**Six-axis industrial robot arm on a base plate**

**Who needs it**
- System integrators who load machine tools and move castings. They order from our catalogue and fit their own grippers.

**Work**
- Carries 40 kg, gripper included. The load's centre lies up to 200 mm ahead of the tool flange and 100 mm aside.
- Reaches 2.55 m from the base's turning axis to the wrist centre.
- Serves stations all round: ±180° at the base.
- Each of the three main joints turns at 150°/s or more, each wrist joint at 220°/s or more.
- An emergency stop puts 3,080 N on the tool flange.

**Fits**
- Tool flange after ISO 9409-1: 125 mm outside, 63 H7 pilot, 100 mm bolt circle. Six M10 threads, because customers' grippers use them.
- Our existing cabinet: 400 V three-phase drives and 24 V. About 1.5 kW on average.
- Air at 8 bar through a 12 mm hose, and Ethernet, both available on the upper arm.
- Works fixed to a steel riser. The part that stands still, with plate and connectors, stays within 900 × 800 mm.

**Site**
- Coolant mist and chips.
- At most 650 kg with its plate, for the usual site crane.
- ISO 10218-1: the arm holds still when power fails, and a trapped person can be freed with the drives off.
- A fitter can exchange the cables, or the tool end of the arm, within one shift.

**Business**
- 1,200 a year.
- The arm costs at most €17,000 to make.
- We are a machine builder without a foundry. Our gear cutting ends at a hobbing machine and general milling, and we can't grind teeth after hardening.

---

## What 40 kg at 2.55 m asks of the joints

The shoulder stands 175 mm ahead of axis 1, the lower arm is 1,095 mm long, and the forearm runs 1,270 mm ahead of the elbow and 175 mm above it. Reach is 175 + 1,095 + √(175² + 1,270²) = 2,552 mm.

The flange lies 135 mm from the wrist centre, so the load's centre is 335 mm ahead of it and 100 mm aside. That puts 40 × 9.81 × 0.35 = 137 Nm on axes 4 and 5. The torque on axis 6 also bears back on axis 5's gears, so in the worst pose these carry 40 × 9.81 × 0.435 = 171 Nm, and I estimate 5 Nm more for the wrist's own moving parts. With the arm stretched level, the load alone puts 40 × 9.81 × 2.73 = 1,070 Nm on the shoulder. I estimate 2,260 Nm more for the links.

| Axis | Needs, Nm | Motor × ratio, Nm | Joint rated / peak, Nm | Top speed |
|---|---|---|---|---|
| 1 | acceleration only | 14.3 × 102.7 = 1,470 | 1,150 / 2,900 | 175°/s |
| 2 | 3,330 | 25 × 153 = 3,830 | 3,200 / 7,500 | 175°/s |
| 3 | 1,120 | 9.5 × 153 = 1,450 | 1,200 / 3,000 | 175°/s |
| 4 | 137 | 3.2 × 70.7 = 226 | 210 / 600 | 250°/s |
| 5 | 176 | 3.2 × 62.0 = 198 | 175 / 500 | 250°/s |
| 6 | 39 | 3.2 × 66.1 = 212 | 100 / 250 | 360°/s |

Stretched and loaded, the arm has about 770 kg m² round axis 1 (estimate). 2,900 / 770 = 3.8 rad/s², so it reaches 150°/s in 0.7 s.

For the emergency stop I move the 3,080 N out to the load's centre, which is the harder case for the structure.

## Keeping weight off the elbow

| Choice | Taken | Weighed against it | Why that loses |
|---|---|---|---|
| Wrist motors | behind the gear case, near the elbow axis | at the wrist | 3 × 3.9 kg × 9.81 × 1.27 m = 146 Nm more on axis 3, which has 80 Nm in hand |
| Forearm | aluminium | ductile iron | the plain tube alone, 1.5 dm³, would weigh 11 kg and not 4 |
| Shoulder | motor carries everything | spring balancer | one more wearing unit to buy and service |
| Lower arm | one-sided | fork | a second side and more bearings; the harness loses its open face |
| Axis 1 | hollow reducer, motor beside it | motor on the axis | a motor 150 mm square stands where the cables must pass |
| Large pieces | sand casting | die casting | dies for aluminium pieces up to 0.9 m long don't pay at 1,200 a year, and iron can't be die-cast |

The cost aim decides the balancer and the casting process. It also leaves out encoders on the joints' output sides.

The forearm tube is about 111 mm across with a 94 mm bore where it works hardest. In a stop it sees 3,080 N × 1,045 mm / 67,500 mm³ = 48 MPa, well under the yield of heat-treated A356.

## Wrist gears that nobody grinds

Three shafts lie one inside another: the forearm itself turns axis 4, a tube drives axis 5 and a shaft drives axis 6. Mitre gears in the wrist turn the motion across, and 18:85 spur pairs gear it down. For axis 6 a last mitre pair turns it toward the flange.

Teeth are cut to size before hardening, so the quench moves them and each mesh needs its own adjustment:
- Motor 1 and the wrist motors slide 0.1 mm either way in their seats.
- The cross cartridge is bored 0.75 mm off centre. Turning it 15° either way moves the axis 5 spur pair by 0.19 mm.
- The countershaft and the cross shaft are picked by tooth thickness, for axis 4's second stage and the axis 6 spur pair.
- Shims set the mitre gears, whose straight teeth can be milled one by one.

## A stop that lets the base pass 180°

A fixed stop takes its own width out of the circle. I hang a 30 mm pin in the frame so that it swings 16° each way. At the top of the base's lug, 111 mm below the pivot, it trails by 32 mm. Half the lug and half the leaning pin need 28 mm, so the stop comes about a degree past 180°.

## Materials and processes

| Pieces | Material | Process | What it asks of the shape |
|---|---|---|---|
| Base, frame, lower arm, tilt body | ductile iron | sand casting, milling or boring | draft, 3 mm stock on machined faces |
| Arm housing, gear case, forearm, wrist housing, rear cover, wrist cone, connector box | aluminium A356 | sand casting, machining | core openings, washers under the heavily loaded screws |
| Wrist gears, pinions | 16MnCr5 | turning, hobbing or milling, broaching, case-hardening | run-out for the hob, splines masked |
| Large wheels in the arm | 42CrMo4 | turning, hobbing, broaching, induction hardening | plain rims |
| Neck, cross cartridge | C45 | turning | ground bearing seats |
| Bracket plate and tip, straps, shims | S235, DC01 | laser cutting | flat outlines |
| Base plate, pads | S235 | flame cutting, welding | pads faced after welding |

Motors with brakes and resolvers, the three cycloidal reducers, bearings, seals and connectors are bought.

## Cables through a turning base

The harness rises through a 66 mm bore in the axis 1 sleeve as a bundle 32 mm across. From the clamp in the base to the column's gland about 1,030 mm of it is free to twist, much of that in a loop on a plastic sheet, so 180° of turn becomes 175° of twist a metre. It leaves the column on the left, runs round the skirt and up the lower arm's outer face, and enters the arm housing through a split gland. Air and Ethernet end on a plate under the gear case. Glands and clamps open, so the harness goes in and out with its plugs on.

## Assembly and exchange

1. Reducer 1 goes into the frame, then the base, the cable sleeve and motor 1.
2. Reducer 2, motor 2 and the lower arm follow.
3. The upper arm is built on the bench and screwed to the lower arm. Its rear cover parts on a plane slanted 35°, so one opening reaches all four motors.
4. The wrist is a closed unit with its own oil. It slides onto two pins and two splined couplings, and ten screws hold it.
5. The harness is laid, the connector box is plugged in, the covers are closed, and the arm is bolted to its plate.

An M10 screw at 58 Nm pulls about 35 kN. Its bare head would press the aluminium with 330 MPa; a hardened washer halves that.

## Check against the brief

- **Reach:** met, 2,552 mm.
- **40 kg:** met on axes 4 and 6. Axis 3 has 80 Nm in hand by the links' estimated weight, so they must still be weighed. **Missed by 1 Nm on axis 5** in the worst pose, 176 Nm against 175 rated: its weakest gear pair must be made a little wider, and then tested. Which pair that is has to be worked out, and where it finds the room: the spur wheel lies 0.5 mm from the mitre gear's hub. **Missed for long holding on axis 2:** 3,330 Nm stretched level against 3,200 rated. Peak torque covers moving through, and the brake holds 50 × 153 = 7,650 Nm. Axis 2 must get a larger reducer, rated for at least 3,700 Nm, about a tenth over the need, because the links' share is estimated; it weighs and costs more, and its seats grow, so the frame's ring and the lower arm's hub have to be worked out round the one that is chosen.
- **±180°:** met, with about a degree to spare.
- **Speeds:** met for each joint alone by motor speed and gearing, 175°/s against 150 and at least 250°/s against 220. With all three wrist joints at 220°/s in the worst directions, motor 6 would need 5,360 rpm against 5,000, so the controller must slow such moves. Lifting the load stretched level at 150°/s takes 3,330 × 2.62 = 8.7 kW from motor 2, rated 5 kW, and 2.9 kW from motor 3, rated 2.5 kW: in short bursts only. Both motors' torque curves must show that they can, or larger motors go in; then it is to be tested.
- **Emergency stop:** to be tested. The forearm tube sees 48 MPa. Reducer 1 sees 8.9 + 3.8 = 12.7 kNm of tilt against 16 allowed, before the links' own inertia. In its own turning direction no axis can resist the force, and each is driven back; gears and screwed joints are what the test must prove. Axis 2's brake slips only at 7,650 Nm, above the joint's peak of 7,500, so the larger reducer's peak must cover that too. Axis 6's slips at 3.8 × 66.1 = 251 Nm, 1 Nm above its joint's peak, so the test must load its gears that far.
- **Tool flange:** met in size, 125 mm outside, 63 mm pilot and 100 mm bolt circle, with six M10. The pilot's H7 must still go on the drawing.
- **Cabinet:** 400 V and 24 V met; 1.5 kW average to be tested.
- **Air and Ethernet on the upper arm:** both end there, in a union for the 12 mm hose and an M12 socket. Air at 8 bar isn't shown until the hose has passed in the base loop.
- **Fixed part:** met, 784 × 680 mm over plate and sockets, of 900 × 800. The cabinet cables' plugs must be chosen to fit in the 116 mm left. The plate's edges are welded to the riser.
- **Mass:** met, 561 kg with plate, of 650.
- **Coolant and chips:** gaskets, O-rings and shaft seals; to be tested.
- **ISO 10218-1:** brakes close without power and hold the arm, with least to spare on axis 5, 3.8 × 62.0 = 236 Nm against 176. Six buttons release them one by one. The buttons need the cabinet's 24 V, which fails with the mains, so a 24 V battery of 1.2 Ah goes into the cabinet. It feeds the buttons' own wire, for more than an hour at the 0.8 A of the largest brake, and never the line that holds the brakes open in work. **Missed for freeing a trapped person:** buttons 2 and 3 could drop the arm on whoever is trapped; they must open their brakes in short pulses only. The pulses' length has to be worked out from the arm's fall and the brakes' closing time, and the brake release board needs a timer for them. To be tested as a whole.
- **Exchange within a shift:** to be tested.
- **Our gear cutting:** hobbing and milling make all outer teeth, and none is ground. **Missed for the hubs' inner splines**, which are broached: a subcontractor must be found for them.
- **1,200 a year:** the processes suit it; capacity to be tested.
- **€17,000:** not costed; all pieces, the larger axis 2 reducer among them, must be priced before release. Sand castings, unground teeth and the missing balancer serve it.

One trade-off I accept, the play, and two points that stay open:
- I expect about 3.5 minutes of arc of play on axis 5, which is 0.36 mm at the load's centre when the torque reverses, and 6.5 on axis 6. Without output encoders the controller can't see it.
- The axis 1 stop pin has no buffer and bends in a hard hit. It must still catch the loaded arm from 175°/s, ½ × 770 × 3.05² = 3,600 J, and this is missed. Where it leaves the frame, the pin yields at about 4,500 mm³ × 750 MPa = 3,400 Nm, so it would have to bend by 3,600 / 3,400 = 1.06 rad, or 61°. After about 35° and 2,100 J it slips over the lug. Pin and lug must be thicker and the pin must swing further, to keep ±180°; their sizes have to be worked out together with the frame's pocket, and then tested.
- In the base loop the air hose bends to a radius of about 75 mm and twists by 175° a metre. That is somewhat more than plain PU hoses are usually allowed in motion, and at 8 bar one could burst. So I order a 12 mm robot hose whose maker allows a radius of 60 mm and 180° a metre in motion at 8 bar. How far the loop tightens at the ends of the turn is to be tested.

The model that follows doesn't have the pulsed buttons, the stronger stop pin, the larger axis 2 reducer or the wider axis 5 gears. Buttons and stop pin must be settled, and the air hose tested in its loop, before any arm ships. The axis 2 reducer and the axis 5 gears must be settled before it is sold for 40 kg in every pose.

design.py (build123d, millimetres) builds the pieces and their assembly, and ends with product, the parts list, where each made piece names the folder of its shop programs. Its other words: bodies: what moves as one, the first standing still; joins: how the copies of a body hold; joints: a tree, each at 0 in the pose drawn; couples: gears, screws, belts and cables; followers: pushed along until they touch; order: each copy with the way it comes from, and how far; show: about six seconds of the product at work; stands: false if it is held, hung or bolted down; mounted: what a wall, door or bench holds; pushed: stays until it is moved on; yearly: how many are made in a year; spec: the ratings, loads, sizes and flows of such a product; drives: what moves each axis; tools: tool points with their payload; harnesses: wires and cables with their ends, holds and runs, cut to length. Part 1 of 5:

FILE: design.py
"""Six-axis industrial robot, 40 kg payload, 2.55 m reach, on its base plate."""
from collections import defaultdict, namedtuple
from contextlib import contextmanager, suppress
from functools import cache
from math import acos, atan2, cos, degrees, radians, sin, sqrt, tan

from build123d import *


# ---------------------------------------------------------------- axes and pose
SHOULDER_X, SHOULDER_Z = 175, 495
LOWER_ARM = 1095
ELBOW_RISE = 175
FOREARM = 1270
FLANGE_X = 135
POSE = {1: 9, 2: -24, 3: 55, 4: 0, 5: 57, 6: 0}
RANGE = {1: (-180, 180), 2: (-90, 150), 3: (-180, 75), 4: (-400, 400), 5: (-125, 120), 6: (-400, 400)}
SPEED = {1: 175, 2: 175, 3: 175, 4: 250, 5: 250, 6: 360}

STOCK = 3  # on cast faces that are machined
SLIP, WIDE_SLIP = 0.04, 0.1  # a spigot is so much under its bore, a large one so much
PRESS, RUBBER_PRESS = 0.03, 0.3  # a pressed shaft, or a seal's rim, is so much over its bore
K5 = 0.01  # and a bearing seat so much
N6 = 0.02  # a bearing's housing is so much under its outer ring
LEAD_IN, DRILL_POINT, JIG_POINT = 0.5, 140, 118
SHIM = 0.5  # picked at assembly, to set a bearing pair's preload or a mitre pair's play
CORD, CORD_GROOVE, CORD_DEPTH = 2, 2.7, 1.5  # O-rings
GASKET = 1.6  # 2 thick, squeezed by a fifth
DOWEL_DEPTH = 12  # of the holes for dowels 20 long and diamond pins 24 long; the drill goes 1 deeper than the reamer
DIAMOND_PLAY, DIAMOND_LAND, DIAMOND_FLANK = 0.06, 1.5, 30  # a diamond pin's head bears on two lands, and has 0.14 of room each way across them
PITCH = {3: 0.5, 4: 0.7, 5: 0.8, 6: 1, 8: 1.25, 10: 1.5, 12: 1.75, 16: 2}
CLEAR = {3: 3.4, 4: 4.5, 5: 5.5, 6: 6.6, 8: 9, 10: 11, 12: 13.5, 16: 18}
X, Y, Z, ORIGIN = Vector(1, 0, 0), Vector(0, 1, 0), Vector(0, 0, 1), Vector(0, 0, 0)


# ---------------------------------------------------------------- sketches and features
def polar(radius, angle, centre=(0, 0)):
    return centre[0] + radius * cos(radians(angle)), centre[1] + radius * sin(radians(angle))


def bolt_circle(radius, count, first=0, centre=(0, 0)):
    return [polar(radius, first + 360 * k / count, centre) for k in range(count)]


def rect(u0, u1, v0, v1, r=0):
    return [(u0, v0, r), (u1, v0, r), (u1, v1, r), (u0, v1, r)]


def corners(w, h, centre=(0, 0), angle=0):
    return [polar(b * h / 2, angle + 90, polar(a * w / 2, angle, centre)) for a, b in ((-1, -1), (1, -1), (1, 1), (-1, 1))]


def octagon(w, h, cut, r=0):
    a, b = w / 2, h / 2
    return [(u, v, r) for u, v in ((a, cut - b), (a, b - cut), (a - cut, b), (cut - a, b), (-a, b - cut), (-a, cut - b), (cut - a, -b), (a - cut, -b))]


def spot(way, level, u=0, v=0):
    """A point at a level along a main axis; (u, v) is (y, z) across X, (x, z) across Y and (x, y) across Z."""
    return Vector(level, u, v) if abs(way.X) > 0.9 else Vector(u, level, v) if abs(way.Y) > 0.9 else Vector(u, v, level)


def eased(points):
    """Each corner (u, v, r) of a closed outline as [point], [start, middle, end] of a radius r, or [start, end] of a chamfer -r."""
    out = []
    for k, p in enumerate(points):
        here, r = Vector(*p[:2]), p[2] if len(p) > 2 else 0
        a, b = ((Vector(*q[:2]) - here).normalized() for q in (points[k - 1], points[(k + 1) % len(points)]))
        half = radians(a.get_angle(b)) / 2
        if r > 0:
            corner = [here + a * (r / tan(half)), here + (a + b).normalized() * (r / sin(half) - r), here + b * (r / tan(half))]
        else:
            corner = [here - a * r, here - b * r] if r else [here]
        out.append([(q.X, q.Y) for q in corner])
    return out


def outline(points, place):
    marks, edges = [[place(*q) for q in corner] for corner in eased(points)], []
    for here, after in zip(marks, marks[1:] + marks[:1]):
        if len(here) > 1:
            edges.append(Edge.make_three_point_arc(*here) if len(here) == 3 else Edge.make_line(*here))
        if (after[0] - here[-1]).length > 1e-6:
            edges.append(Edge.make_line(here[-1], after[0]))
    return Wire(edges)


def sketch(way, level, points):
    return Face(outline(points, lambda u, v: spot(way, level, u, v)))


def extruded(way, start, end, points):
    return Solid.extrude(sketch(way, start, points), spot(way, end - start))


def revolved(way, profile, centre=(0, 0)):
    """A profile of (radius, level, corner) turned about a main axis."""
    face = Face(outline(profile, lambda r, level: spot(way, level, centre[0] - r, centre[1])))
    return Solid.revolve(face, 360, Axis(spot(way, 0, *centre), way))


def lofted(way, sections, ruled=False):
    return Solid.make_loft([sketch(way, level, points).outer_wire() for level, points in sections], ruled)


def rod(way, start, end, d, centre=(0, 0), draft=0):
    """A round boss or bore along a main axis; with draft it narrows toward its end."""
    base, length = Plane(spot(way, start, *centre), z_dir=spot(way, end - start)), abs(end - start)
    return Solid.make_cone(d / 2, d / 2 - length * tan(radians(draft)), length, base) if draft else Solid.make_cylinder(d / 2, length, base)


def block(way, start, end, points, r, draft=None, bevels=(), wall=0):
    """A convex outline extruded, drafted (pull, parting, degrees), bevelled by (point, normal) and rounded r all over; with wall, the room inside it."""
    ring = [spot(way, 0, *p[:2]) for p in points]
    middle = sum(ring, ORIGIN) / len(ring)
    sides = [(spot(way, start), spot(way, start - end)), (spot(way, end), spot(way, end - start))]
    sides += [(a, n if (n := (b - a).cross(way)).dot(a - middle) > 0 else -n) for a, b in zip(ring, ring[1:] + ring[:1])]
    solid = Solid.make_box(4000, 4000, 4000, Plane((-2000, -2000, -2000)))
    for at, normal in [(Vector(p), Vector(n).normalized()) for p, n in (*sides, *bevels)]:
        leans = [normal]
        if draft and abs(normal.dot(draft[0])) < 1e-6:
            at += draft[0] * (draft[1] - at.dot(draft[0]))
            leans = [(normal + draft[0] * s * tan(radians(draft[2]))).normalized() for s in (1, -1)]
        for n in leans:
            solid = solid.split(Plane(at - n * r, z_dir=n), Keep.BOTTOM)
    return solid.offset_3d([], r - wall) if r > wall else solid


def blend(part, solids, r):
    """Adds to the part, with a fillet in the corners that this makes: r, or the next smaller that fits."""
    before = part.part
    seam = new_edges(before, add(solids), combined=part.part).sort_by(Axis(ORIGIN, (1, 2, 3)))
    for radius in (r, r - 0.5, r - 1):
        with suppress(ValueError):
            return fillet(seam, radius)


def remove(*solids):
    add(list(solids), mode=Mode.SUBTRACT)


# Machined features; "way" points out of the metal, toward the tool.
Hole = namedtuple("Hole", "at way d depth kind pitch", defaults=("drill", 0))  # kind: drill, flat, ream, tap, or jig for the drill press's twist drill
Seat = namedtuple("Seat", "at way d height cored fit", defaults=(0, False))  # a bore or round face, from its floor outward
Land = namedtuple("Land", "at way across w h cutter height", defaults=(9,))  # a flat that one cutter sweeps
Groove = namedtuple("Groove", "at way across radius width start end height")  # an arc slot


def holes(way, level, places, d, depth, kind="drill"):
    return [Hole(spot(way, level, *p), way, d, depth, kind, PITCH[d] if kind == "tap" else 0) for p in places]


def seat(way, floor, mouth, d, centre=(0, 0), cored=0, fit=False):
    return Seat(spot(way, floor, *centre), way, d, abs(mouth - floor), cored, fit)


def dowel_holes(way, level, places, d=8):
    return holes(way, level, places, d, DOWEL_DEPTH, "ream")


def oil_port(at, way, depth):
    """Spot face and thread for a DIN 908 M16 x 1.5 plug."""
    return [Hole(Vector(at) + way * 10, way, 25, 10, "flat"), Hole(Vector(at), way, 16, depth, "tap", 1.5)]


def gallery(port, length, step):
    """An oil port with a long hole behind it, drilled in two steps."""
    at, way, _ = port
    return [*oil_port(*port), Hole(at, way, 12, step, "jig"), Hole(at - way * step, way, 10, length - step, "jig")]


def zero_mark(at, way):
    """A dimple that lines up with its twin on the next link when the axis is at zero."""
    return Hole(Vector(at) + way * 2, way, 4, 3.5, "jig")


def drilled(hole):
    """Diameter and full depth of the drill that opens a hole."""
    if hole.kind == "tap":
        return round(hole.d - hole.pitch, 1), hole.depth + 2 * hole.pitch
    return (hole.d - 0.2, hole.depth + 1) if hole.kind == "ream" else (hole.d, hole.depth)


def swarf(cut):
    """The room that a machined feature clears."""
    if isinstance(cut, Hole):
        d, depth = drilled(cut)
        point = 0 if cut.kind == "flat" else d / 2 / tan(radians((JIG_POINT if cut.kind == "jig" else DRILL_POINT) / 2))
        step = [(cut.d / 2, -cut.depth)] if d < cut.d else []
        return Plane(cut.at, z_dir=cut.way) * revolved(Z, [(0, 0), (cut.d / 2, 0), *step, (d / 2, -depth), (0, -depth - point)])
    if isinstance(cut, Seat):
        r, h = cut.d / 2, cut.height
        mouth = [(r, h - LEAD_IN), (r + LEAD_IN, h)] if cut.fit else [(r, h)]
        return Plane(cut.at, z_dir=cut.way) * revolved(Z, [(0, 0), (r, 0), *mouth, (0, h)])
    floor = Plane(cut.at, x_dir=cut.across, z_dir=cut.way)
    if isinstance(cut, Land):
        return floor * extruded(Z, 0, cut.height, rect(-cut.w / 2, cut.w / 2, -cut.h / 2, cut.h / 2, cut.cutter / 2))
    with BuildSketch() as slot:
        SlotArc(Edge.make_three_point_arc(*(polar(cut.radius, a) for a in (cut.start, (cut.start + cut.end) / 2, cut.end))), cut.width)
    return floor * Solid.extrude(slot.face(), Z * cut.height)


def machine(cuts, *more):
    if tools := [*map(swarf, cuts), *more]:
        remove(*tools)


def casting(skin, room, cuts):
    with BuildPart() as part:
        add(skin)
        machine(cuts, room)
    return part.part


# ---------------------------------------------------------------- bought units that size the castings
Key = namedtuple("Key", "width height length shaft hub")  # DIN 6885 A, with the depths of its two keyways
KEY_6, KEY_8, KEY_10 = Key(6, 6, 16, 3.5, 2.8), Key(8, 7, 32, 4, 3.3), Key(10, 8, 32, 5, 3.3)
Motor = namedtuple("Motor", "side length head_side head pilot circle screw flange shaft reach key rating brake kg")
MOTOR_1 = Motor(150, 172, 122, 66, 110, 165, 10, 14, 28, 73, KEY_8, "3 kW 14.3 N m, up to 3000 rpm", 18, 16)
MOTOR_2 = Motor(170, 190, 170, 70, 130, 190, 12, 16, 32, 58, KEY_10, "5 kW 25 N m 17 A, up to 4500 rpm", 50, 24)
MOTOR_3 = Motor(130, 165, 110, 50, 95, 145, 8, 12, 24, 45, KEY_8, "2.5 kW 9.5 N m, up to 5000 rpm", 18, 11)
MOTOR_W = Motor(80, 135, 76, 45, 50, 90, 5, 12, 20, 14, None, "1 kW 3.2 N m, up to 5000 rpm", 3.8, 3.9)  # its brake gives the flange no more than its peak torque
MOTOR_5 = MOTOR_W._replace(reach=32, rating=MOTOR_W.rating + ", solid shaft")
MOTOR_SHIFT = 0.1  # motor 1 and the wrist motors slide so far each way in their seats, to set their pinions' play
PILOT, SHAFT_SEAT = 4.8, 45  # lengths of a motor's pilot and of its shaft end

# Levels run from the output face into the unit: the case's flange, its far end, and the input's end.
Reducer = namedtuple("Reducer", "output spigot body flange flange_from flange_to length case_holes case_screw output_holes output_screw output_dowel ratio rating kg")
SHOULDER_SCREWS = [polar(118, 7.5 - 15 * k) for k in range(14)] + [polar(118, 67.5 + 15 * k) for k in range(4)]
ELBOW_SCREWS = [polar(57, group + 17 * k) for group in (30, 150, 270) for k in range(-2, 3)]
REDUCER_1 = Reducer(236, 140, 250, 292, 18, 40, 98, bolt_circle(135, 16, 11.25), 10, bolt_circle(92, 12, 15), 12, polar(92, 0), 32,
                    "hollow, 1200 N m, tapered roller type for 8000 N m of tilt and 16000 N m in a stop", 27)
REDUCER_2 = Reducer(266, 200, 280, 326, 21, 43, 115, bolt_circle(152, 16, 11.25), 12, SHOULDER_SCREWS, 12, polar(118, 37.5), 153, "3200 N m", 44)
REDUCER_3 = Reducer(160, 60, 180, 222, 21, 43, 96, bolt_circle(101, 16, 11.25), 8, ELBOW_SCREWS, 10, polar(57, 330), 153, "1250 N m", 14)
SPIGOT = 5  # length of a reducer's output spigot


def case_dowel(reducer):
    return polar(Vector(*reducer.case_holes[0]).length, 0)


def motor_holes(motor, centre=(0, 0)):
    return bolt_circle(motor.circle / 2, 4, 45, centre)


# A cable clamp stands on a pad: its middle, the way out of the pad, and the way of the cable.
Clamp = namedtuple("Clamp", "at way along")
CLAMP_SPAN, CLAMP_LENGTH, CLAMP_WIDTH, CLAMP_HEIGHT, STRAP = 60, 76, 22, 45, 3
ENTRY_D, BUNDLE_D, LOOP_D, TRUNK_D = 24, 29, 32, 37


def clamp_cuts(clamp):
    across = clamp.along.cross(clamp.way)
    return [Land(clamp.at, clamp.way, across, CLAMP_LENGTH + 12, CLAMP_WIDTH + 14, 20),
            *(Hole(clamp.at + across * s * CLAMP_SPAN / 2, clamp.way, 6, 14, "tap", PITCH[6]) for s in (1, -1))]


# ---------------------------------------------------------------- base plate and base (origin: on axis 1, under the feet)
PLATE, PAD = 25, 35
PLATE_CHAMFER = 1  # on the top edges of plate and pads
PLATE_OUTLINE = rect(-268, 392, -340, 340, 25)
PLATE_HOLES, PLATE_HOLE_D = [(236, -193), (236, 193)], 100
FEET = (0, 120, 240)
FOOT_BOLTS, FOOT_TOP, FOOT_TIP = (225, 260), 36, 282
GUIDE_D, GUIDE_DEPTH, GUIDES = 25, 11, [polar(FOOT_BOLTS[1], a) for a in FEET[1:]]  # two guide sleeves locate the base
PAD_OUTLINE = rect(195, 295, -58, 58, 3)
BELL_R, BELL_RIM, NECK_Z, DECK_Z = 238, 8, 158, 130
RIBS = [18 * k for k in range(-7, 8)]
BOX_X, BOX_HALF, BOX_TOP = -285, 150, 183
BOX_SCREWS = corners(272, 112, (0, 92))
BASE_EARTH = (134, 92)
SLEEVE_D, SLEEVE_SPIGOT, SLEEVE_BORE = 75, 78, 66
SLEEVE_SCREWS = bolt_circle(47, 4, 45)
BOTTOM_Z, BOTTOM_R, HATCH_R, BOTTOM_SCREWS = 14, 197, 176, bolt_circle(187, 12, 15)
SUMP_Z, SUMP_X, GALLERY_Z, GALLERY_STEP = NECK_Z - SPIGOT - 2, -60, 140, 50  # a gallery runs back from the lowest point of axis 1
GALLERY_PORT, DRAIN_PORT = (Vector(-246, 0, GALLERY_Z), -X, 13), (Vector(-228, BOX_HALF - 2, GALLERY_Z), Y, 16)  # its end is plugged, and a second leads to a valve outside
BASE_CLAMP = Clamp(Vector(-128, 46, 82), -Z, Vector(*polar(1, 8)))  # it aims the trunk into its loop
STOP_R, STOP_PIN_D, STOP_PIVOT_Z, STOP_LUG, STOP_SWING = 190, 30, 292, 24, 16
FOOT_ROWS = [(-STOCK, FOOT_TIP - 1, 52), (BELL_RIM, FOOT_TIP, 53), (FOOT_TOP + 1, FOOT_TIP - 1, 52), (132, 221, 50), (137, 210, 47)]  # z, reach, half width

PAD_TAPS = holes(Z, STOCK, [(r, 0) for r in FOOT_BOLTS], 16, PAD + STOCK + 4, "tap")
PAD_CUTS = [Land(Vector(245, 0, 0), Z, X, 240, 150, 63), seat(Z, -GUIDE_DEPTH, 0, GUIDE_D, (FOOT_BOLTS[1], 0), fit=True)]
BASE_CUTS = [
    *(Land(Vector(*polar(240, a), 0), -Z, Vector(*polar(1, a)), 130, 150, 20) for a in FEET),
    *(Land(Vector(*polar(FOOT_TIP + 7, a), 6), -Z, Vector(*polar(1, a + 90)), 34, 24, 20) for a in FEET),  # notches for a pry bar
    *(seat(-Z, GUIDE_DEPTH, 0, GUIDE_D, at, fit=True) for at in GUIDES),
    seat(-Z, BOTTOM_Z, -STOCK, 2 * BOTTOM_R + 4, cored=2 * HATCH_R - 10),
    seat(-Z, DECK_Z, DECK_Z - 8, 212, cored=66),
    *clamp_cuts(BASE_CLAMP),
    seat(Z, NECK_Z, NECK_Z + 6, 256, cored=66),
    seat(Z, SUMP_Z, NECK_Z, REDUCER_1.spigot, cored=66, fit=True),
    seat(Z, DECK_Z - 1, SUMP_Z, SLEEVE_SPIGOT, cored=66, fit=True),
    Land(Vector(BOX_X, 0, 92), -X, Y, 330, 210, 20),
    *holes(-X, BOX_X, BOX_SCREWS, 6, 16, "tap"),
    *holes(-X, BOX_X, [BASE_EARTH], 4, 9, "tap"),
    *holes(Z, FOOT_TOP + 8, [polar(r, a) for a in FEET for r in FOOT_BOLTS], 33, 8, "flat"),
    *holes(Z, FOOT_TOP, [polar(r, a) for a in FEET for r in FOOT_BOLTS], CLEAR[16], FOOT_TOP + 2),
    *holes(Z, NECK_Z, REDUCER_1.output_holes, CLEAR[12], NECK_Z - DECK_Z + 2),
    *holes(Z, 143, [polar(STOP_R, s * a) for a in (36, 54, 72, 90) for s in (1, -1)], 10, 14, "tap"),  # for added stops
    *holes(-Z, DECK_Z, SLEEVE_SCREWS, 6, 13, "tap"),
    *dowel_holes(Z, NECK_Z, [REDUCER_1.output_dowel]),
    *gallery(GALLERY_PORT, SUMP_X - GALLERY_PORT[0].X, GALLERY_STEP), *gallery(DRAIN_PORT, DRAIN_PORT[0].Y - 2, GALLERY_STEP),
    *holes(Z, SUMP_Z, [(SUMP_X, 0)], 12, 13, "jig"),
    *holes(-Z, BOTTOM_Z, BOTTOM_SCREWS, 6, 14, "tap"),
    zero_mark((0, 168, 142), Z),
]


def make_base_plate():
    with BuildPart() as part:
        extrude(sketch(Z, 0, PLATE_OUTLINE), PLATE, dir=Z)
        with BuildSketch(), Locations(*PLATE_HOLES):
            Circle(PLATE_HOLE_D / 2)
        extrude(amount=PLATE, mode=Mode.SUBTRACT)
        chamfer(part.edges().group_by(Axis.Z)[-1], PLATE_CHAMFER)
    return part.part


def make_foot_pad():
    with BuildPart() as part:
        extrude(sketch(Z, 0, PAD_OUTLINE), PAD, dir=-Z)
        chamfer(part.edges().group_by(Axis.Z)[-1], PLATE_CHAMFER)
        machine(PAD_CUTS + PAD_TAPS)
    return part.part


def round_z(solid, angles):
    return [solid.rotate(Axis.Z, a) for a in angles]


@cache
def base_skin():
    with BuildPart() as rear:
        add(block(Y, -BOX_HALF - 2, BOX_HALF + 2, [(-320, 1), (-170, 1), (-170, 100), (-208, BOX_TOP), (-320, BOX_TOP)], 6, (Z, BELL_RIM, 1)))
        split(bisect_by=Plane.YZ.offset(BOX_X - STOCK))
        remove(rod(Z, 200, 124, 436, draft=3))  # the stop pin's way
        add(block(Z, 121, 181, rect(-226, -172, -STOP_LUG / 2, STOP_LUG / 2), 3, (Z, 120, 1)))
        add(block(Z, 120, 149, rect(-228, -112, -14, 14), 4, (Z, 120, 1)))  # holds the drain gallery
    with BuildPart() as part:
        add(revolved(Z, [(0, BELL_RIM), (BELL_R, BELL_RIM), (BELL_R - 3, 112, 10), (220, 128, 10), (126, 138, 5), (124, NECK_Z + STOCK), (0, NECK_Z + STOCK)]))
        blend(part, round_z(block(Y, -12, 12, [(112, 118), (216, 118), (214, 136), (112, 149)], 3, (Z, 118, 3)), RIBS), 3)
        add([*round_z(lofted(Z, [(z, [(196, -half - 9, 3), (reach, -half, 7), (reach, half, 7), (196, half + 9, 3)]) for z, reach, half in FOOT_ROWS], True), FEET), rear.part])
        remove(*round_z(lofted(Z, [(FOOT_TOP + STOCK, rect(206, 330, -34, 34, 7)), (FOOT_TOP + 7, rect(202, 330, -38, 38, 11)), (160, rect(199, 330, -41, 41, 14))], True), FEET))
    return part.part


@cache
def base_room():
    with BuildPart() as part:
        add(revolved(Z, [(0, -30), (BOTTOM_R - 3, -30), (BOTTOM_R - 1, BOTTOM_Z - STOCK), (HATCH_R, BOTTOM_Z - STOCK), (HATCH_R, 24, 3), (222, 20, 5),
                         (221, 104, 10), (210, 115, 10), (108, DECK_Z - STOCK), (34, DECK_Z - STOCK), (34, 161), (31, 190), (0, 190)]))
        remove(*round_z(block(Z, -STOCK, 150, rect(186, 260, -54, 54), 10) & rod(Z, BOTTOM_Z, 150, 600), FEET), *(rod(Z, BOTTOM_Z, 36, 18, p, 2) for p in BOTTOM_SCREWS),
               block(Z, BASE_CLAMP.at.Z - STOCK, 140, corners(24, 82, (BASE_CLAMP.at.X, BASE_CLAMP.at.Y), BASE_CLAMP.along.get_angle(X)), 3))
        add([block(X, -330, -231, rect(-126, 126, 26, 168), 12), block(X, -260, -180, rect(-100, 100, 27, 104), 12)])
        remove(rod(X, -228, GALLERY_PORT[0].X - STOCK, 34, (0, GALLERY_Z), 2), rod(Y, 0, 130, 24, (DRAIN_PORT[0].X, GALLERY_Z)))
    return part.part


def make_base():
    return casting(base_skin(), base_room(), BASE_CUTS)


# ---------------------------------------------------------------- connector box (base coordinates
PANEL_X, PANEL = -364, 6
BOARD_X = PANEL_X + PANEL + 10  # the boards' undersides
POWER_SOCKET, POWER_CUTOUT, POWER_PITCH = (62, 60), (82, 35), (103, 32)
SIGNAL_SOCKET, SIGNAL_PITCH = (-62, 52), (20, 20)
AIR_INLET, DATA_INLET, UNION_HOLE = (-13, 48), (-35, 70), 22.5
BATTERY, BATTERY_PITCH, BATTERY_LENGTH = (-98, 60), 46, 60
POWER_SCREWS, SIGNAL_SCREWS = corners(*POWER_PITCH, POWER_SOCKET), corners(*SIGNAL_PITCH, SIGNAL_SOCKET)
BATTERY_SCREWS = bolt_circle(BATTERY_PITCH / 2, 2, 90, BATTERY)
EARTH_BAR, BAR_WAYS, BAR_PITCH, BAR_SPAN, BAR_HEIGHT = (70, 86.5), 12, 6, 86, 16
MEASURE_BOARD, MEASURE_SIZE = (-58, 123), (124, 78)
BRAKE_BOARD, BRAKE_SIZE = (65, 126), (110, 60)
BOARD, BOARD_INSET, BUTTON_PITCH, BUTTON_RISE, BOOT_D = 1.6, 5, 16, 12, 12


def board_holes(size, centre=(0, 0)):
    return corners(size[0] - 2 * BOARD_INSET, size[1] - 2 * BOARD_INSET, centre)


BUTTONS = [(BRAKE_BOARD[0] + BUTTON_PITCH * (k - 2.5), BRAKE_BOARD[1] + BUTTON_RISE) for k in range(6)]
STANDOFFS = board_holes(MEASURE_SIZE, MEASURE_BOARD) + board_holes(BRAKE_SIZE, BRAKE_BOARD)
BOX_SCREW_X, BOX_FACE = PANEL_X + 12, BOX_X - GASKET
BOX_CUTS = [
    Land(Vector(BOX_FACE, 0, 100), X, Y, 450, 190, 63),
    Land(spot(X, PANEL_X + PANEL + 1, *POWER_SOCKET), -X, Y, *POWER_CUTOUT, 10),  # panel cut-out for a size 16B housing
    *holes(-X, PANEL_X, BOX_SCREWS, 12, BOX_SCREW_X - PANEL_X, "flat"),
    *holes(X, BOX_FACE, BOX_SCREWS, CLEAR[6], BOX_FACE - BOX_SCREW_X + 1),
    *holes(-X, PANEL_X, [SIGNAL_SOCKET], 20, PANEL + 1),
    *holes(-X, PANEL_X, BUTTONS, BOOT_D, PANEL + 1),
    *holes(-X, PANEL_X, STANDOFFS + SIGNAL_SCREWS, 3, PANEL + 2, "tap"),
    seat(-X, PANEL_X + PANEL + 1, PANEL_X, 33, BATTERY),
    *holes(-X, PANEL_X, [*POWER_SCREWS, *BATTERY_SCREWS, *bolt_circle(BAR_SPAN / 2, 2, 0, EARTH_BAR)], 4, PANEL + 2, "tap"),
    *holes(-X, PANEL_X, [AIR_INLET], UNION_HOLE, PANEL + 1),
    Hole(spot(X, PANEL_X, *DATA_INLET), -X, 16, PANEL + 3, "tap", 1.5),
]


@cache
def connector_box_skin():
    with BuildPart() as part:
        add(block(X, PANEL_X, -260, rect(-148, 148, 19, 170), 7, (X, BOX_FACE + STOCK, 1)))
        add(block(Y, -152, 152, [(-260, 164), (-384, 164), (-384, 170), (-366, 181), (-260, 181)], 2, (X, BOX_FACE + STOCK, 1)))  # the visor guards the brake buttons
        add([block(X, PANEL_X + 3, -260, corners(12, 9, (side * 144, 145)), 2, (X, BOX_FACE + STOCK, 1)) for side in (1, -1)])  # a bead along each side
        split(bisect_by=Plane.YZ.offset(BOX_FACE + STOCK), keep=Keep.BOTTOM)
    return part.part


@cache
def connector_box_room():
    with BuildPart() as part:
        add(block(X, PANEL_X + PANEL, -250, rect(-142, 142, 25, 174), 5, (X, BOX_FACE + STOCK, 1.5)))
        remove(*(rod(X, PANEL_X, BOX_FACE + STOCK, 30, p, 1.5) for p in corners(280, 118, (0, 89))))  # screw bosses
    return part.part


@cache
def make_connector_box():
    return casting(connector_box_skin(), connector_box_room(), BOX_CUTS)


# ---------------------------------------------------------------- frame (origin as the base's)
SHOULDER = (SHOULDER_X, SHOULDER_Z)
SKIRT_R, SKIRT_Z, DOME_Z = 161, NECK_Z + REDUCER_1.flange_from, 302
CASE_1_Z = NECK_Z + REDUCER_1.flange_to
GEAR_1_Z, GEAR_1_WIDTH, GEAR_ROOF = 272, 16, 292
MOTOR_1_AT, MOTOR_1_Z = (-160, 0), 358
RING_R, RING_Y, OUTPUT_2_Y, MOTOR_2_Y = 183, -40, -48, 130
CASE_2_Y = OUTPUT_2_Y + REDUCER_2.flange_to
SPOUT, SPOUT_Y, GLAND_SPAN = (-8, 392), 104, 76
DAMPER_2_ANGLE = 22  # the dampers' faces lie so far to each side of the lower arm's middle
TIE_LUGS, TIE_Z = [(-146, -112), (-100, -153)], 272
SKIRT_CLAMP = Clamp(Vector(36, -162, 258), -Y, spot(Y, 0, *polar(1, 42)))
SADDLE_AT = Vector(-208, 0, 248)
SKIRT_PORT_Z, RING_BOSS, RING_PADS = 244, polar(RING_R + 3, 135, SHOULDER), ((84, 90, 56), (-8, -8, 44))  # the calibration pads: place, facing and width
FRAME_PORTS = [(spot(Y, 120, *polar(114, a, SHOULDER)), Y, 22) for a in (80, 280)] + [(Vector(0, SKIRT_R + 4, SKIRT_PORT_Z), Y, 21)]
VALVE_PORT = (Vector(MOTOR_1_AT[0], 73, 322), Y, 17)  # fills and vents axis 1
OIL_DIP = 3  # of the axis 1 wheel; the rest of both gears runs in air
LEVEL_PORT = (Vector(MOTOR_1_AT[0], 73, GEAR_1_Z + OIL_DIP + 8), Y, 27)  # the oil stands at its lower edge
MARK_2 = spot(Y, 0, *polar(1, -20))
FRAME_DRAFT = (Y, 0, 1.5)


def about(centre, places):
    return [(centre[0] + u, centre[1] + v) for u, v in places]


FRAME_CUTS = [
    seat(-Z, CASE_1_Z, SKIRT_Z - 1, REDUCER_1.flange + 2, cored=240),
    seat(-Z, 232, CASE_1_Z, REDUCER_1.body, cored=240, fit=True),
    seat(-Z, GEAR_ROOF + 9, GEAR_ROOF, 95, cored=80, fit=True),
    Land(SADDLE_AT, -Z, X, 88, 36, 20), Hole(SADDLE_AT, -Z, 6, 14, "tap", PITCH[6]),
    seat(-Y, CASE_2_Y, -68, REDUCER_2.flange + 4, SHOULDER, cored=270),
    seat(-Y, 31, CASE_2_Y, REDUCER_2.body, SHOULDER, cored=270, fit=True),
    *clamp_cuts(SKIRT_CLAMP),
    seat(Y, MOTOR_2_Y, MOTOR_2_Y + 6, 250, SHOULDER, cored=120),
    seat(Y, 102, MOTOR_2_Y, MOTOR_2.pilot, SHOULDER, cored=120, fit=True),
    seat(Y, SPOUT_Y, SPOUT_Y + 6, 104, SPOUT, cored=54),
    *(Land(spot(Y, 76, *polar(RING_R + 14, angle, SHOULDER)), Y, spot(Y, 0, *polar(1, facing + 90)), 32, 24, 20, 17) for angle, facing, _ in RING_PADS),
    Land(Vector(*MOTOR_1_AT, MOTOR_1_Z), Z, X, 160, 164, 20),
    seat(Z, 338, MOTOR_1_Z, MOTOR_1.pilot + 2 * MOTOR_SHIFT, MOTOR_1_AT, cored=100, fit=True),
    *holes(-Z, CASE_1_Z, REDUCER_1.case_holes, 10, 21, "tap"),
    *holes(-Y, CASE_2_Y, about(SHOULDER, REDUCER_2.case_holes), 12, 22, "tap"),
    *dowel_holes(-Z, CASE_1_Z, [case_dowel(REDUCER_1)]), *dowel_holes(-Y, CASE_2_Y, about(SHOULDER, [case_dowel(REDUCER_2)])),
    *holes(Y, MOTOR_2_Y, motor_holes(MOTOR_2, SHOULDER), 12, 17, "tap"),
    *holes(Z, MOTOR_1_Z, motor_holes(MOTOR_1, MOTOR_1_AT), 10, 20, "tap"),
    *holes(Y, SPOUT_Y, bolt_circle(GLAND_SPAN / 2, 2, 90, SPOUT), 6, 13, "tap"),
    *holes(Y, 112, [RING_BOSS], 8, 16, "tap"), *holes(Y, 17, [(-249, 296)], 10, 35), *holes(Y, SKIRT_R + 1, [(0, 188)], 18, 8, "flat"),
    *holes(Z, TIE_Z + 5, TIE_LUGS, 9, 11),
    *holes(X, 290, [(0, STOP_PIVOT_Z)], 20, 62, "flat"),
    *holes(X, 228, [(0, STOP_PIVOT_Z)], 10, 70, "ream"),
    *(cut for port in (*FRAME_PORTS, LEVEL_PORT, VALVE_PORT) for cut in oil_port(*port)),
    zero_mark((0, SKIRT_R - 7, 188), Y), zero_mark(spot(Y, -30, *SHOULDER) + MARK_2 * (RING_R - 1.5), MARK_2),
]


@cache
def frame_skin():
    rear_stop, front_stop = 90 - RANGE[2][0] + DAMPER_2_ANGLE, 90 - RANGE[2][1] - DAMPER_2_ANGLE
    with BuildPart() as part:
        add(revolved(Y, [(0, RING_Y), (RING_R - 2, RING_Y, 4), (RING_R, 0), (RING_R - 3, 96, 12), (160, 96, 5), (156, 90, 3), (150, 90, 3), (146, 122, 12), (0, 122)], SHOULDER))
        blend(part, block(Y, -37, 88, [(-66, 270), (-66, 465), (-28, 560), (50, 612), (150, 495), (150, 270)], 12, FRAME_DRAFT), 8)  # column
        blend(part, block(Y, -44, 80, [(110, 400), (110, 228), (218, 228), (284, 305), (330, 400)], 12, FRAME_DRAFT, [((290, 40, 310), (60, 70, -50))]), 4)  # chin
        blend(part, block(Y, -66, 20, [(-62, 276), polar(256, rear_stop, SHOULDER), polar(120, rear_stop, SHOULDER), polar(120, front_stop, SHOULDER), polar(222, front_stop, SHOULDER)], 4, FRAME_DRAFT,
                  [((-62, -42, 0), (-1, -1, 0))]), 4)  # its two ends stop axis 2
        blend(part, revolved(Z, [(0, SKIRT_Z), (SKIRT_R - 3, SKIRT_Z, 4), (SKIRT_R, 205, 60), (SKIRT_R, DOME_Z - 2, 36), (40, DOME_Z + 10), (0, DOME_Z + 10)]), 4)
        blend(part, block(Z, 280, MOTOR_1_Z + STOCK + 2, about(MOTOR_1_AT, [p[:2] for p in octagon(150, 150, 14)]), 4, FRAME_DRAFT), 8)  # pedestal
        blend(part, rod(Z, 258, 290, 118, MOTOR_1_AT), 8)
        blend(part, block(Y, -16, 16, [(-150, SADDLE_AT.Z - STOCK), (-250, SADDLE_AT.Z - STOCK), (-262, 275), (-262, 312), (-225, 345), (-150, 345)], 3, FRAME_DRAFT), 8)
        blend(part, block(Y, 100, MOTOR_2_Y + STOCK, about(SHOULDER, [p[:2] for p in octagon(178, 178, 16)]), 3, (Y, 100, 3)), 8)
        blend(part, rod(Y, 60, SPOUT_Y + STOCK, 104, SPOUT, 5), 8)
        blend(part, block(Y, -125, SKIRT_CLAMP.at.Y - STOCK, corners(30, 84, (SKIRT_CLAMP.at.X, SKIRT_CLAMP.at.Z), 42), 3, (Y, -125, 3)), 8)
        add([block(Y, -63, 10, [(120, 227), (211, 227), (203, 285), (120, 285)], 3, FRAME_DRAFT),  # a cheek backs the stop pin on the right, and reaches forward under the damper's way
             block(Y, -62, 8, [(196, 226), (224, 226), (234, 243), (196, 265)], 3, FRAME_DRAFT),
             block(Y, -65, 10, corners(70, 18, polar(9.5, rear_stop + 90, polar(220, rear_stop, SHOULDER)), rear_stop), 3, FRAME_DRAFT),  # a ledge carries the rear stop to the corner
             *(block(Y, y + 70, y - 12, corners(22, 10, (x, TIE_Z)), 3, (Y, y + 70, 1)) for x, y in TIE_LUGS),
             *(block(Y, -34, 92, corners(34, width, polar(RING_R - 5, angle, SHOULDER), facing), 5, FRAME_DRAFT) for angle, facing, width in RING_PADS),
             block(Y, -10, 10, [(-34, 530), (-34, 660), (110, 664), (60, 530)], 8, (Y, 0, 4)),  # lifting eye
             revolved(Y, [(0, -8), (14, -8), (15, 0), (12, 112, -1), (0, 112)], RING_BOSS), revolved(Y, [(0, 152), (21, 152), (18, SKIRT_R + 6, -1), (0, SKIRT_R + 6)], (0, SKIRT_PORT_Z)),
             rod(Y, 30, LEVEL_PORT[0].Y + STOCK, 38, (LEVEL_PORT[0].X, LEVEL_PORT[0].Z), 2)])
        remove(*(rod(Y, s * 14, 0, 44, (4, 626), 10) for s in (1, -1)))
    return part.part


def stop_pocket(z):
    """Half the width of the stop pin's pocket, whose round flanks lean as the swung pin does, so that it bears along them."""
    return STOP_PIN_D / 2 + 1 + abs(z - STOP_PIVOT_Z) * tan(radians(STOP_SWING + 0.5))


@cache
def frame_room():
    """The two reducer cores have their corners chamfered"""
    with BuildPart() as part:
        add(revolved(Z, [(0, 150), (144, 150), (144, CASE_1_Z - STOCK), (122, CASE_1_Z - STOCK), (122, 230), (148, 230, -4), (148, GEAR_ROOF - 3, -18), (112, GEAR_ROOF), (42, GEAR_ROOF), (42, 330), (0, 330)]))
        add(revolved(Z, [(0, 268), (50, 268, 4), (51, 300), (60, 308, 5), (60, 334, 5), (52, 342), (52, 390), (0, 390)], MOTOR_1_AT))
        add(revolved(Y, [(0, -95), (158, -95), (162, -66), (162, CASE_2_Y - STOCK), (137, CASE_2_Y - STOCK), (137, 29), (169, 29, -4), (168, 79, -4), (136, 79, -3), (134, 104, -5),
                         (62, 104), (62, 133), (59, 165), (0, 165)], SHOULDER))
        add(lofted(Z, [(z, rect(STOP_R - 16, STOP_R + 16, -stop_pocket(z), stop_pocket(z), 15.5)) for z in (200, STOP_PIVOT_Z - 20, STOP_PIVOT_Z + 20)], True))
    with BuildPart() as way:  # the harness turns to the left in the column
        add(block(Y, -46, 75, [(-50, 314), (-50, 385), (30, 420), (120, 314)], 10))
        add(block(Y, -25, 74, [(-52, 350), (-52, 460), (-18, 545), (60, 400), (60, 350)], 10))
        remove(rod(Y, -80, 100, 2 * RING_R - 8, SHOULDER))
        add(rod(Y, 40, 135, 58, (SPOUT[0], SPOUT[1]), 1))
    return part.part + way.part


def make_frame():
    return casting(frame_skin(), frame_room(), FRAME_CUTS)


# ---------------------------------------------------------------- lower arm (origin: axis 2, in the robot's middle plane)
ELBOW = (0, LOWER_ARM)
OUTPUT_3_Y = -162
SHOULDER_SEAT_Y, ELBOW_SEAT_Y, ARM_WALL = -76, -180, 8
ARM_PARTING_Y, ARM_LEAN = -76, 6  # the mould parts on a plane that leans with the arm
# z, half width, half width of the flat outer face, y of the inner face, of the facets' lower edge, and of the outer face
ARM_ROWS = [(16, 134, 84, -62, -112, -140), (130, 135, 84, -72, -126, -156), (250, 134, 83, -82, -138, -169), (375, 132, 81, -93, -150, -181),
            (500, 128, 78, -106, -162, -193), (625, 121, 75, -122, -176, -206), (750, 113, 72, -138, -190, -219), (870, 106, 69, -151, -202, -229),
            (985, 99, 66, -163, -206, -228), (1092, 88, 60, -170, -200, -205)]
ARM_BOSSES = [(-55, 222, -178), (58, 222, -178), (-55, 529, -208), (58, 529, -208), (56, 845, -240)]
ARM_CLAMPS = [Clamp(Vector(6, -164, 164), -Y, Z), Clamp(Vector(12, -233, 982), -Y, spot(Y, 0, *polar(1, 58)))]
ARM_OVALS = [((0, 112), 140, 58, -100), ((0, 1046), 96, 46, -190)]
ARM_WINDOW = rect(-34, 34, 560, 640, 20)
DAMPER = (36, 44, 24)  # across, along the radius, high
OVERTRAVEL = 3  # from a damper to its cast stop, at the end of the range
BUMPER_AT, BUMPER = Vector(135, -120, 355), (60, 52, 12)


def damper_place(radius, face, side, centre, toward):
    """Middle and bearing of a damper whose outer face lies the overtravel short of the radial line at the angle face."""
    angle = toward + side * face
    return polar(-side * (DAMPER[0] / 2 + OVERTRAVEL), angle + 90, polar(radius, angle, centre)), angle


DAMPER_3_ANGLE = 36
DAMPERS = [(*damper_place(212, DAMPER_2_ANGLE, s, (0, 0), 90), -70) for s in (1, -1)] + [(*damper_place(150, DAMPER_3_ANGLE, s, ELBOW, 270), -161) for s in (1, -1)]
ARM_CUTS = [
    seat(Y, OUTPUT_2_Y, OUTPUT_2_Y + 6, 284, cored=180),
    seat(Y, OUTPUT_2_Y - SPIGOT - 1, OUTPUT_2_Y, REDUCER_2.spigot, cored=170, fit=True),
    seat(Y, OUTPUT_3_Y, OUTPUT_3_Y + 6, 196, ELBOW),
    seat(Y, OUTPUT_3_Y - SPIGOT - 1, OUTPUT_3_Y, REDUCER_3.spigot, ELBOW, fit=True),
    *(Land(spot(Y, y, *at), Y, spot(Y, 0, *polar(1, angle)), DAMPER[1] + 8, DAMPER[0] + 8, 20, 14) for at, angle, y in DAMPERS),
    *(cut for at, _, y in DAMPERS for cut in holes(Y, y, [at], 8, 14, "tap")),
    Groove(Vector(0, SHOULDER_SEAT_Y, 0), -Y, X, 118, 28, 171, 369, 66),
    *(Groove(Vector(0, ELBOW_SEAT_Y, LOWER_ARM), -Y, X, 62, 32, a - 34, a + 34, 32) for a in (30, 150)),
    Groove(Vector(0, ELBOW_SEAT_Y - 2, LOWER_ARM), -Y, X, 71, 24, -2, 182, 28),
    Land(Vector(0, -201, LOWER_ARM + 87), -Y, Z, 26, 9, 8, 7),  # a notch in the elbow's rim
    *(cut for clamp in ARM_CLAMPS for cut in clamp_cuts(clamp)),
    *holes(-Y, SHOULDER_SEAT_Y - 14, SHOULDER_SCREWS[14:], 22, 14, "flat"),
    Groove(Vector(0, ELBOW_SEAT_Y, LOWER_ARM), -Y, X, 57, 21, 236, 304, 44),
    *holes(Y, OUTPUT_2_Y, SHOULDER_SCREWS, CLEAR[12], 29),
    *holes(Y, OUTPUT_3_Y, about(ELBOW, ELBOW_SCREWS), CLEAR[10], 19),
    *dowel_holes(Y, OUTPUT_2_Y, [REDUCER_2.output_dowel]), *dowel_holes(Y, OUTPUT_3_Y, about(ELBOW, [REDUCER_3.output_dowel])),
    *holes(Y, OUTPUT_3_Y, [(0, LOWER_ARM + 42)], 16, 46),
    *(cut for x, z, y in ARM_BOSSES for cut in holes(-Y, y, [(x, z)], 8, 16, "tap")),
    Land(BUMPER_AT + (12, 30, 0), -Y, Z, 90, 24, 20, 60), Hole(BUMPER_AT, X, 6, 16, "tap", PITCH[6]),
    zero_mark(spot(Y, -62) + MARK_2 * 139, MARK_2), zero_mark((0, -170, LOWER_ARM + 89), Z),
]


def arm_body(rows, wall=0):
    sections = []
    for z, half, flat, inner, edge, outer in rows:
        widest = ARM_PARTING_Y - z * tan(radians(ARM_LEAN))
        side = [(half - 1 - wall, inner - wall, 8), (half - 2 - wall, edge + wall / 2, 6), (flat - wall / 3, outer + wall, 12)]
        if not wall:
            side.insert(1, (half, widest))
        sections.append((z, side + [(-p[0], *p[1:]) for p in side[::-1]]))
    return lofted(Z, sections)


def oval(centre, w, h, y):
    """A core print through the outer face."""
    return Solid.make_loft([Wire([Edge.make_ellipse(w / 2 + grow, h / 2 + grow, Plane(spot(Y, level, *centre), x_dir=X, z_dir=Y))]) for level, grow in ((y, 0), (y - 85, 0))])


@cache
def lower_arm_skin():
    with BuildPart() as part:
        add(arm_body(ARM_ROWS))
        hub = revolved(Y, [(0, -62), (84, -62, 6), (96, OUTPUT_2_Y + STOCK), (135, OUTPUT_2_Y + STOCK), (142, -58), (142, -78), (137, -93, 4), (102, -93, 4), (92, -137, 16), (0, -137)])
        add(hub & Pos(0, ARM_PARTING_Y) * Rot(ARM_LEAN, 0, 0) * revolved(Y, [(0, 60), (138, 60), (139.5, 0), (137.5, -90), (0, -90)]))
        add(revolved(Y, [(0, OUTPUT_3_Y + STOCK), (87, OUTPUT_3_Y + STOCK), (92.7, -191), (91, -207, 5), (0, -207)], ELBOW))
        blend(part, [revolved(Y, [(0, y + 17), (17, y + 17), (14, y, 3), (0, y)], (x, z)) for x, z, y in ARM_BOSSES], 6)
        for clamp in ARM_CLAMPS:
            angle = degrees(atan2(clamp.along.Z, clamp.along.X))
            blend(part, block(Y, clamp.at.Y + 11, clamp.at.Y - STOCK, corners(30, 84, (clamp.at.X, clamp.at.Z), angle), 2, (Y, clamp.at.Y + 11, 9)), 6)
        blend(part, block(Y, -86, -67, [(-80, 172), (80, 172), (98, 236), (-98, 236)], 3, (Y, -86, 9)), 6)  # carries the axis 2 dampers
        add(block(Y, -90, -47, [(-33, 184), (33, 184), (50, 232), (0, 264), (-50, 232)], 4, (Y, -90, 9)))
        add(block(Y, -168, -140, [(-40, 972), (40, 972), (58, 940), (0, 915), (-58, 940)], 4, (Y, -163, 9)))
        add(block(X, 124, BUMPER_AT.X + STOCK, corners(48, 64, (BUMPER_AT.Y, BUMPER_AT.Z)), 3, (Y, -113, 8)))
    return part.part


@cache
def lower_arm_room():
    with BuildPart() as part:
        add(arm_body(ARM_ROWS[:-1] + [(1070, 91, 62, -169, -202, -211)], ARM_WALL))
        remove(revolved(Y, [(0, -40), (150, -40), (150, -82), (0, -82)]), extruded(Y, -60, -170, rect(-150, 150, 0, 46)))
        remove(rod(Y, -150, ELBOW_SEAT_Y - STOCK, 170, ELBOW), *(rod(Y, y, y - 15, 20, at) for at, _, y in DAMPERS[2:]))
        add(revolved(Y, [(0, -80), (92, -80, 6), (84, -129, 10), (0, -129)]))
        add([oval(*o) for o in ARM_OVALS])
        add(extruded(Y, -140, -85, ARM_WINDOW))
    return part.part


def make_lower_arm():
    return casting(lower_arm_skin(), lower_arm_room(), ARM_CUTS)


# ---------------------------------------------------------------- gear trains
# Teeth are cut to size before hardening; the play, in modules, comes off each tooth and takes up what the quench moves
Gear = namedtuple("Gear", "module teeth shift angle play", defaults=(0, 20, 0.02))
Mitre = namedtuple("Mitre", "module teeth toe angle heel phase", defaults=(0.75,))  # toe: its share of the cone; heel: how far its corner is cut back; phase: the first gap's place, in pitches
PINION_1, CENTRE_GEAR = (Gear(2, teeth, play=0.04) for teeth in (38, 122))  # 0.16 of backlash, and 11.9 m/s at top speed
MOTOR_PINION, COUNTER_WHEEL, SHAFT_WHEEL = Gear(1, 14, 0.4), Gear(1, 126, -0.4), Gear(1, 196, -0.4)
TUBE_PINION, TUBE_WHEEL = Gear(1, 16, 0.4), Gear(1, 210, -0.4)
COUNTER_PINION, FOREARM_WHEEL = Gear(2, 14, 0.4), Gear(2, 110, -0.4)  # the countershaft is picked by its tooth thickness to suit the bores
WRIST_PINION, WRIST_WHEEL = Gear(2, 18, 0.5), Gear(2, 85, -0.5)
LARGE_MITRE, TILT_MITRE, SMALL_MITRE = Mitre(4.5, 17, 0.67, 25, 3.5, 0.5), Mitre(3, 21, 0.75, 20, 1.9), Mitre(2.5, 18, 0.67, 25, 1.4)
SPLINES = {d: Gear(0.5, 2 * d - 2, -0.1, 25) for d in (17, 25, 32, 40)}  # after DIN 5480, with the depth and flank angle of the shop's hob
Bearing = namedtuple("Bearing", "bore outside width kind")
BEARINGS = {"6006": Bearing(30, 55, 13, "sealed deep groove ball"), "6210": Bearing(50, 90, 20, "sealed deep groove ball"), "6908": Bearing(40, 62, 12, "deep groove ball"),
            "32907": Bearing(35, 55, 14, "tapered roller"), "32908": Bearing(40, 62, 15, "tapered roller"), "32909": Bearing(45, 68, 15, "tapered roller"),
            "71821": Bearing(105, 130, 13, "angular contact ball"), "71920": Bearing(100, 140, 20, "angular contact ball"), "71922": Bearing(110, 150, 20, "angular contact ball")}
NEEDLES = {"HK1512": Bearing(15, 21, 12, "drawn cup needle"), "HK1712": Bearing(17, 23, 12, "drawn cup needle"), "HK2016": Bearing(20, 26, 16, "drawn cup needle"),
           "HK2512": Bearing(25, 32, 12, "drawn cup needle"), "K17": Bearing(17, 21, 13, "caged needle")}
WASHER, END_FLOAT = 1.5, 0.3  # thrust washers, and the play of the countershaft and of the drive shaft between them
MITRE_SEAT, PAIR_SEATS = 45, (35, 52)  # from its apex to a large mitre's bearing, and to the opposed pair behind each tilt mitre

MITRE_FLOOR, PAIR_END = MITRE_SEAT + BEARINGS["32909"].width, PAIR_SEATS[1] + BEARINGS["32908"].width


def centres(a, b):
    return a.module * (a.teeth + b.teeth) / 2


def tip(gear):
    return gear.module * (gear.teeth / 2 + 1 + gear.shift)


# ---------------------------------------------------------------- arm housing, gear case and rear cover (origin: axis 3; x along the forearm)
TUBE = (0, ELBOW_RISE)
COUNTER_ANGLE, MOTOR_ANGLE = 15, {4: 66, 5: -24, 6: 62}
COUNTER = polar(centres(COUNTER_PINION, FOREARM_WHEEL), COUNTER_ANGLE, TUBE)
WRIST_MOTORS = {4: polar(centres(MOTOR_PINION, COUNTER_WHEEL), MOTOR_ANGLE[4], COUNTER),
                5: polar(centres(TUBE_PINION, TUBE_WHEEL), MOTOR_ANGLE[5], TUBE), 6: polar(centres(MOTOR_PINION, SHAFT_WHEEL), MOTOR_ANGLE[6], TUBE)}
MOTOR_W_X, GEAR_FLOOR_X, CASE_X, CASE_SCREW_X, NOSE_X = 88, 102, 160, 188, 332
MOTOR_3_Y, CASE_3_Y = -25, OUTPUT_3_Y + REDUCER_3.flange_to
HOUSING_TOP, HOUSING_WALL, COVER_WALL, GEAR_WALL = 332, 9, 5, 15
UPPER_SECTION = [(-127, 100), (-127, 268), (-72, HOUSING_TOP + 2), (212, HOUSING_TOP + 2), (212, 160), (48, 38), (-60, 38)]
LOWER_SECTION = [(-52, -102), (-52, 200), (196, 200), (238, 110), (238, -102)]
CASE_SCREWS = [(-113, 108), (-113, 242), (-60, 312), (40, 316), (105, 316), (194, 310), (197, 174), (142, 125), (46, 52), (-60, 58)]
CASE_DOWELS, JACK_SCREWS = [(-92, 280), (195, 262)], [(-104, 266), (198, 244)]  # two threads push the joint apart
SEAM_ANGLE, SEAM_X = 35, -85
SEAM_WAY = Vector(*polar(1, 180 - SEAM_ANGLE))
SEAM = Plane((SEAM_X, 0, 0), x_dir=Z.cross(SEAM_WAY), z_dir=SEAM_WAY)
COVER_SCREWS = [Vector(SEAM_X + y * tan(radians(SEAM_ANGLE)), y, z) for y, z in ((-54, 321), (199, 317), (203, 208), (229, 84), (229, -66), (70, -88), (-62, 130))]
COVER_LUG = 12
ENTRY, ENTRY_X = (48, -12), 122
ENTRY_SCREWS = corners(124, 76, ENTRY)
BRACKET_Y, BRACKET_SCREWS = -127, [(-42, 172), (78, 240), (-45, 250)]
# Inside, rubber-lined steel clips hold the harness: one on the front wall, and two on a stay that stands off it beside the wrist motors
CLIP_PAD_X, WALL_CLIP_SCREW = 77, (200, 55)
STAY_HEEL, STAY_ARM, STAY_FOOT, STAY_WIDTH = (160, 166), 181, 38, 36  # its heel, and its sizes
STAY_FOOT_SCREWS, STAY_CLIPS = about(STAY_HEEL, [(28, -9), (28, 9)]), (-20, -92)
EQUIPMENT_HOLES = corners(45, 120, (122, 15))
HOUSING_PORTS = [(Vector(130, 210, 286), Y, 17), (Vector(130, 210, 207), Y, 17), (Vector(112, -72, 0), X, 21), (Vector(0, -72, -112), -Z, 21)]  # two for the gear case, two for axis 3
HOUSING_DRAFT = (Y, -32, 1)
REAR_BEVEL = ((-135, 0, -5), (-83, -16, -39))
REAR_BEARING_X, FRONT_BEARING_X, COUNTER_BOSS_X, COUNTER_FACES = 200, 296, 80, (GEAR_FLOOR_X - 1, 199)
CABLE_PLATE_X, CABLE_PLATE_SCREWS = 262, [polar(116, a, TUBE) for a in (232, 270, 308)]

HOUSING_CUTS = [
    Land(Vector(CASE_X, 42, 186), X, -Y, 470, 330, 63),
    seat(X, COUNTER_FACES[0], COUNTER_FACES[0] + 3, 32, COUNTER),
    seat(X, COUNTER_FACES[0] - NEEDLES["HK1512"].width - 1, COUNTER_FACES[0], NEEDLES["HK1512"].outside - PRESS, COUNTER, fit=True),
    Land(spot(X, ENTRY_X, *ENTRY), X, Y, 156, 98, 20),
    seat(-Y, CASE_3_Y, CASE_3_Y - 12, 232, cored=170),
    seat(-Y, -92, CASE_3_Y, REDUCER_3.body, cored=170, fit=True),
    Land(SEAM.from_local_coords((-86, 116)), SEAM_WAY, Z, 580, 440, 63),
    seat(Y, MOTOR_3_Y, MOTOR_3_Y + 4, 176, cored=84),
    seat(Y, -52, MOTOR_3_Y, MOTOR_3.pilot, cored=86, fit=True),
    Land(Vector(MOTOR_W_X, 72, 269), -X, Y, 242, 92, 50, 6),
    Land(Vector(MOTOR_W_X, 82, 129), -X, Y, 148, 96, 50, 6),
    Land(spot(X, CLIP_PAD_X, *WALL_CLIP_SCREW), -X, Y, 26, 26, 20, 4), Land(spot(X, CLIP_PAD_X, STAY_HEEL[0] + 20, STAY_HEEL[1]), -X, Z, 46, 42, 20, 4),
    *holes(-X, CLIP_PAD_X, [WALL_CLIP_SCREW, *STAY_FOOT_SCREWS], 5, 13.5, "tap"),
    *(seat(-X, GEAR_FLOOR_X + 1, MOTOR_W_X, 34, p) for p in WRIST_MOTORS.values()),
    *(seat(-X, MOTOR_W_X + 5, MOTOR_W_X, MOTOR_W.pilot + 2 * MOTOR_SHIFT, p, fit=True) for p in WRIST_MOTORS.values()),
    *(cut for p in WRIST_MOTORS.values() for cut in holes(-X, MOTOR_W_X, motor_holes(MOTOR_W, p), 5, 9.5, "tap")),
    *holes(Y, MOTOR_3_Y, motor_holes(MOTOR_3), 8, 15, "tap"),
    *holes(-Y, CASE_3_Y, REDUCER_3.case_holes, 8, 21, "tap"),
    *holes(X, CASE_X, CASE_SCREWS, 8, 22.5, "tap"),
    *dowel_holes(X, CASE_X, CASE_DOWELS), *dowel_holes(-Y, CASE_3_Y, [case_dowel(REDUCER_3)]),
    *holes(X, ENTRY_X, ENTRY_SCREWS, 6, 15, "tap"),
    *(Hole(p, SEAM_WAY, 6, 15, "tap", PITCH[6]) for p in COVER_SCREWS),
    *holes(-Y, BRACKET_Y - 6, BRACKET_SCREWS, 30, 6, "flat"),
    *holes(-Y, BRACKET_Y, BRACKET_SCREWS, 8, 16, "tap"),
    *holes(Z, HOUSING_TOP + 4, EQUIPMENT_HOLES, 24, 5, "flat"),
    *holes(Z, HOUSING_TOP - 1, EQUIPMENT_HOLES, 8, 16, "tap"),
    *(cut for port in HOUSING_PORTS for cut in oil_port(*port)),
    zero_mark((0, -117, 128), -Y),
]


def housing_lobes(wall=0):
    """The upper lobe holds the gears and the wrist motors, the lower one motor 3."""
    front = MOTOR_W_X + STOCK + wall if wall else CASE_X + 40
    return [block(X, -200, front, UPPER_SECTION, 20, HOUSING_DRAFT, [((120, -127, 0), (-8, -100, 0)), ((-137, -75, 0), (-37, -27, 0)), ((-137, 0, 78), (-30, 0, -100))], wall),
            block(X, -200, 101, LOWER_SECTION, 20, HOUSING_DRAFT, [REAR_BEVEL], wall)]


def gear_room(start, end, boss, *bosses):
    """The oil room on one side of the gear case's joint."""
    with BuildPart() as part:
        add(block(X, start - GEAR_WALL, end + GEAR_WALL, UPPER_SECTION, 20, wall=GEAR_WALL))
        remove(*(rod(X, start, end, boss, p) for p in CASE_SCREWS), *(rod(X, start, end, 20, p) for p in CASE_DOWELS + JACK_SCREWS), *bosses)
        add([rod(X, start, end, 228, TUBE), rod(X, start, end, 134, COUNTER)])
    return part.part


@cache
def arm_housing_skin():
    low, high = RANGE[3][1] - 90 + DAMPER_3_ANGLE, RANGE[3][0] + 270 - DAMPER_3_ANGLE
    with BuildPart() as part:
        add(housing_lobes())
        add(revolved(Y, [(0, CASE_3_Y - STOCK), (113, CASE_3_Y - STOCK), (115, HOUSING_DRAFT[1]), (114, -20, 8), (0, -20)]))
        blend(part, block(Y, -100, -156, [polar(122, low), polar(186, low), polar(200, (low + high) / 2), polar(186, high), polar(122, high)], 4, (Y, -100, 1)), 6)  # stops axis 3
        remove(block(Y, -132, -170, [polar(136, low + 6), polar(178, low + 5), polar(178, high - 5), polar(136, high - 6)], 6, (Y, -170, 6)))
        add(block(X, 80, ENTRY_X + STOCK, corners(142, 92, ENTRY), 5))
        add(block(Y, 100, 144, rect(94, 105, 88, 110), 3))  # backs the lowest screw of motor 5
        blend(part, [rod(Y, -105, BRACKET_Y - STOCK, 28, p, 5) for p in BRACKET_SCREWS], 6)
        split(bisect_by=Plane.YZ.offset(CASE_X + STOCK), keep=Keep.BOTTOM)
        split(bisect_by=SEAM.offset(STOCK), keep=Keep.BOTTOM)
    return part.part
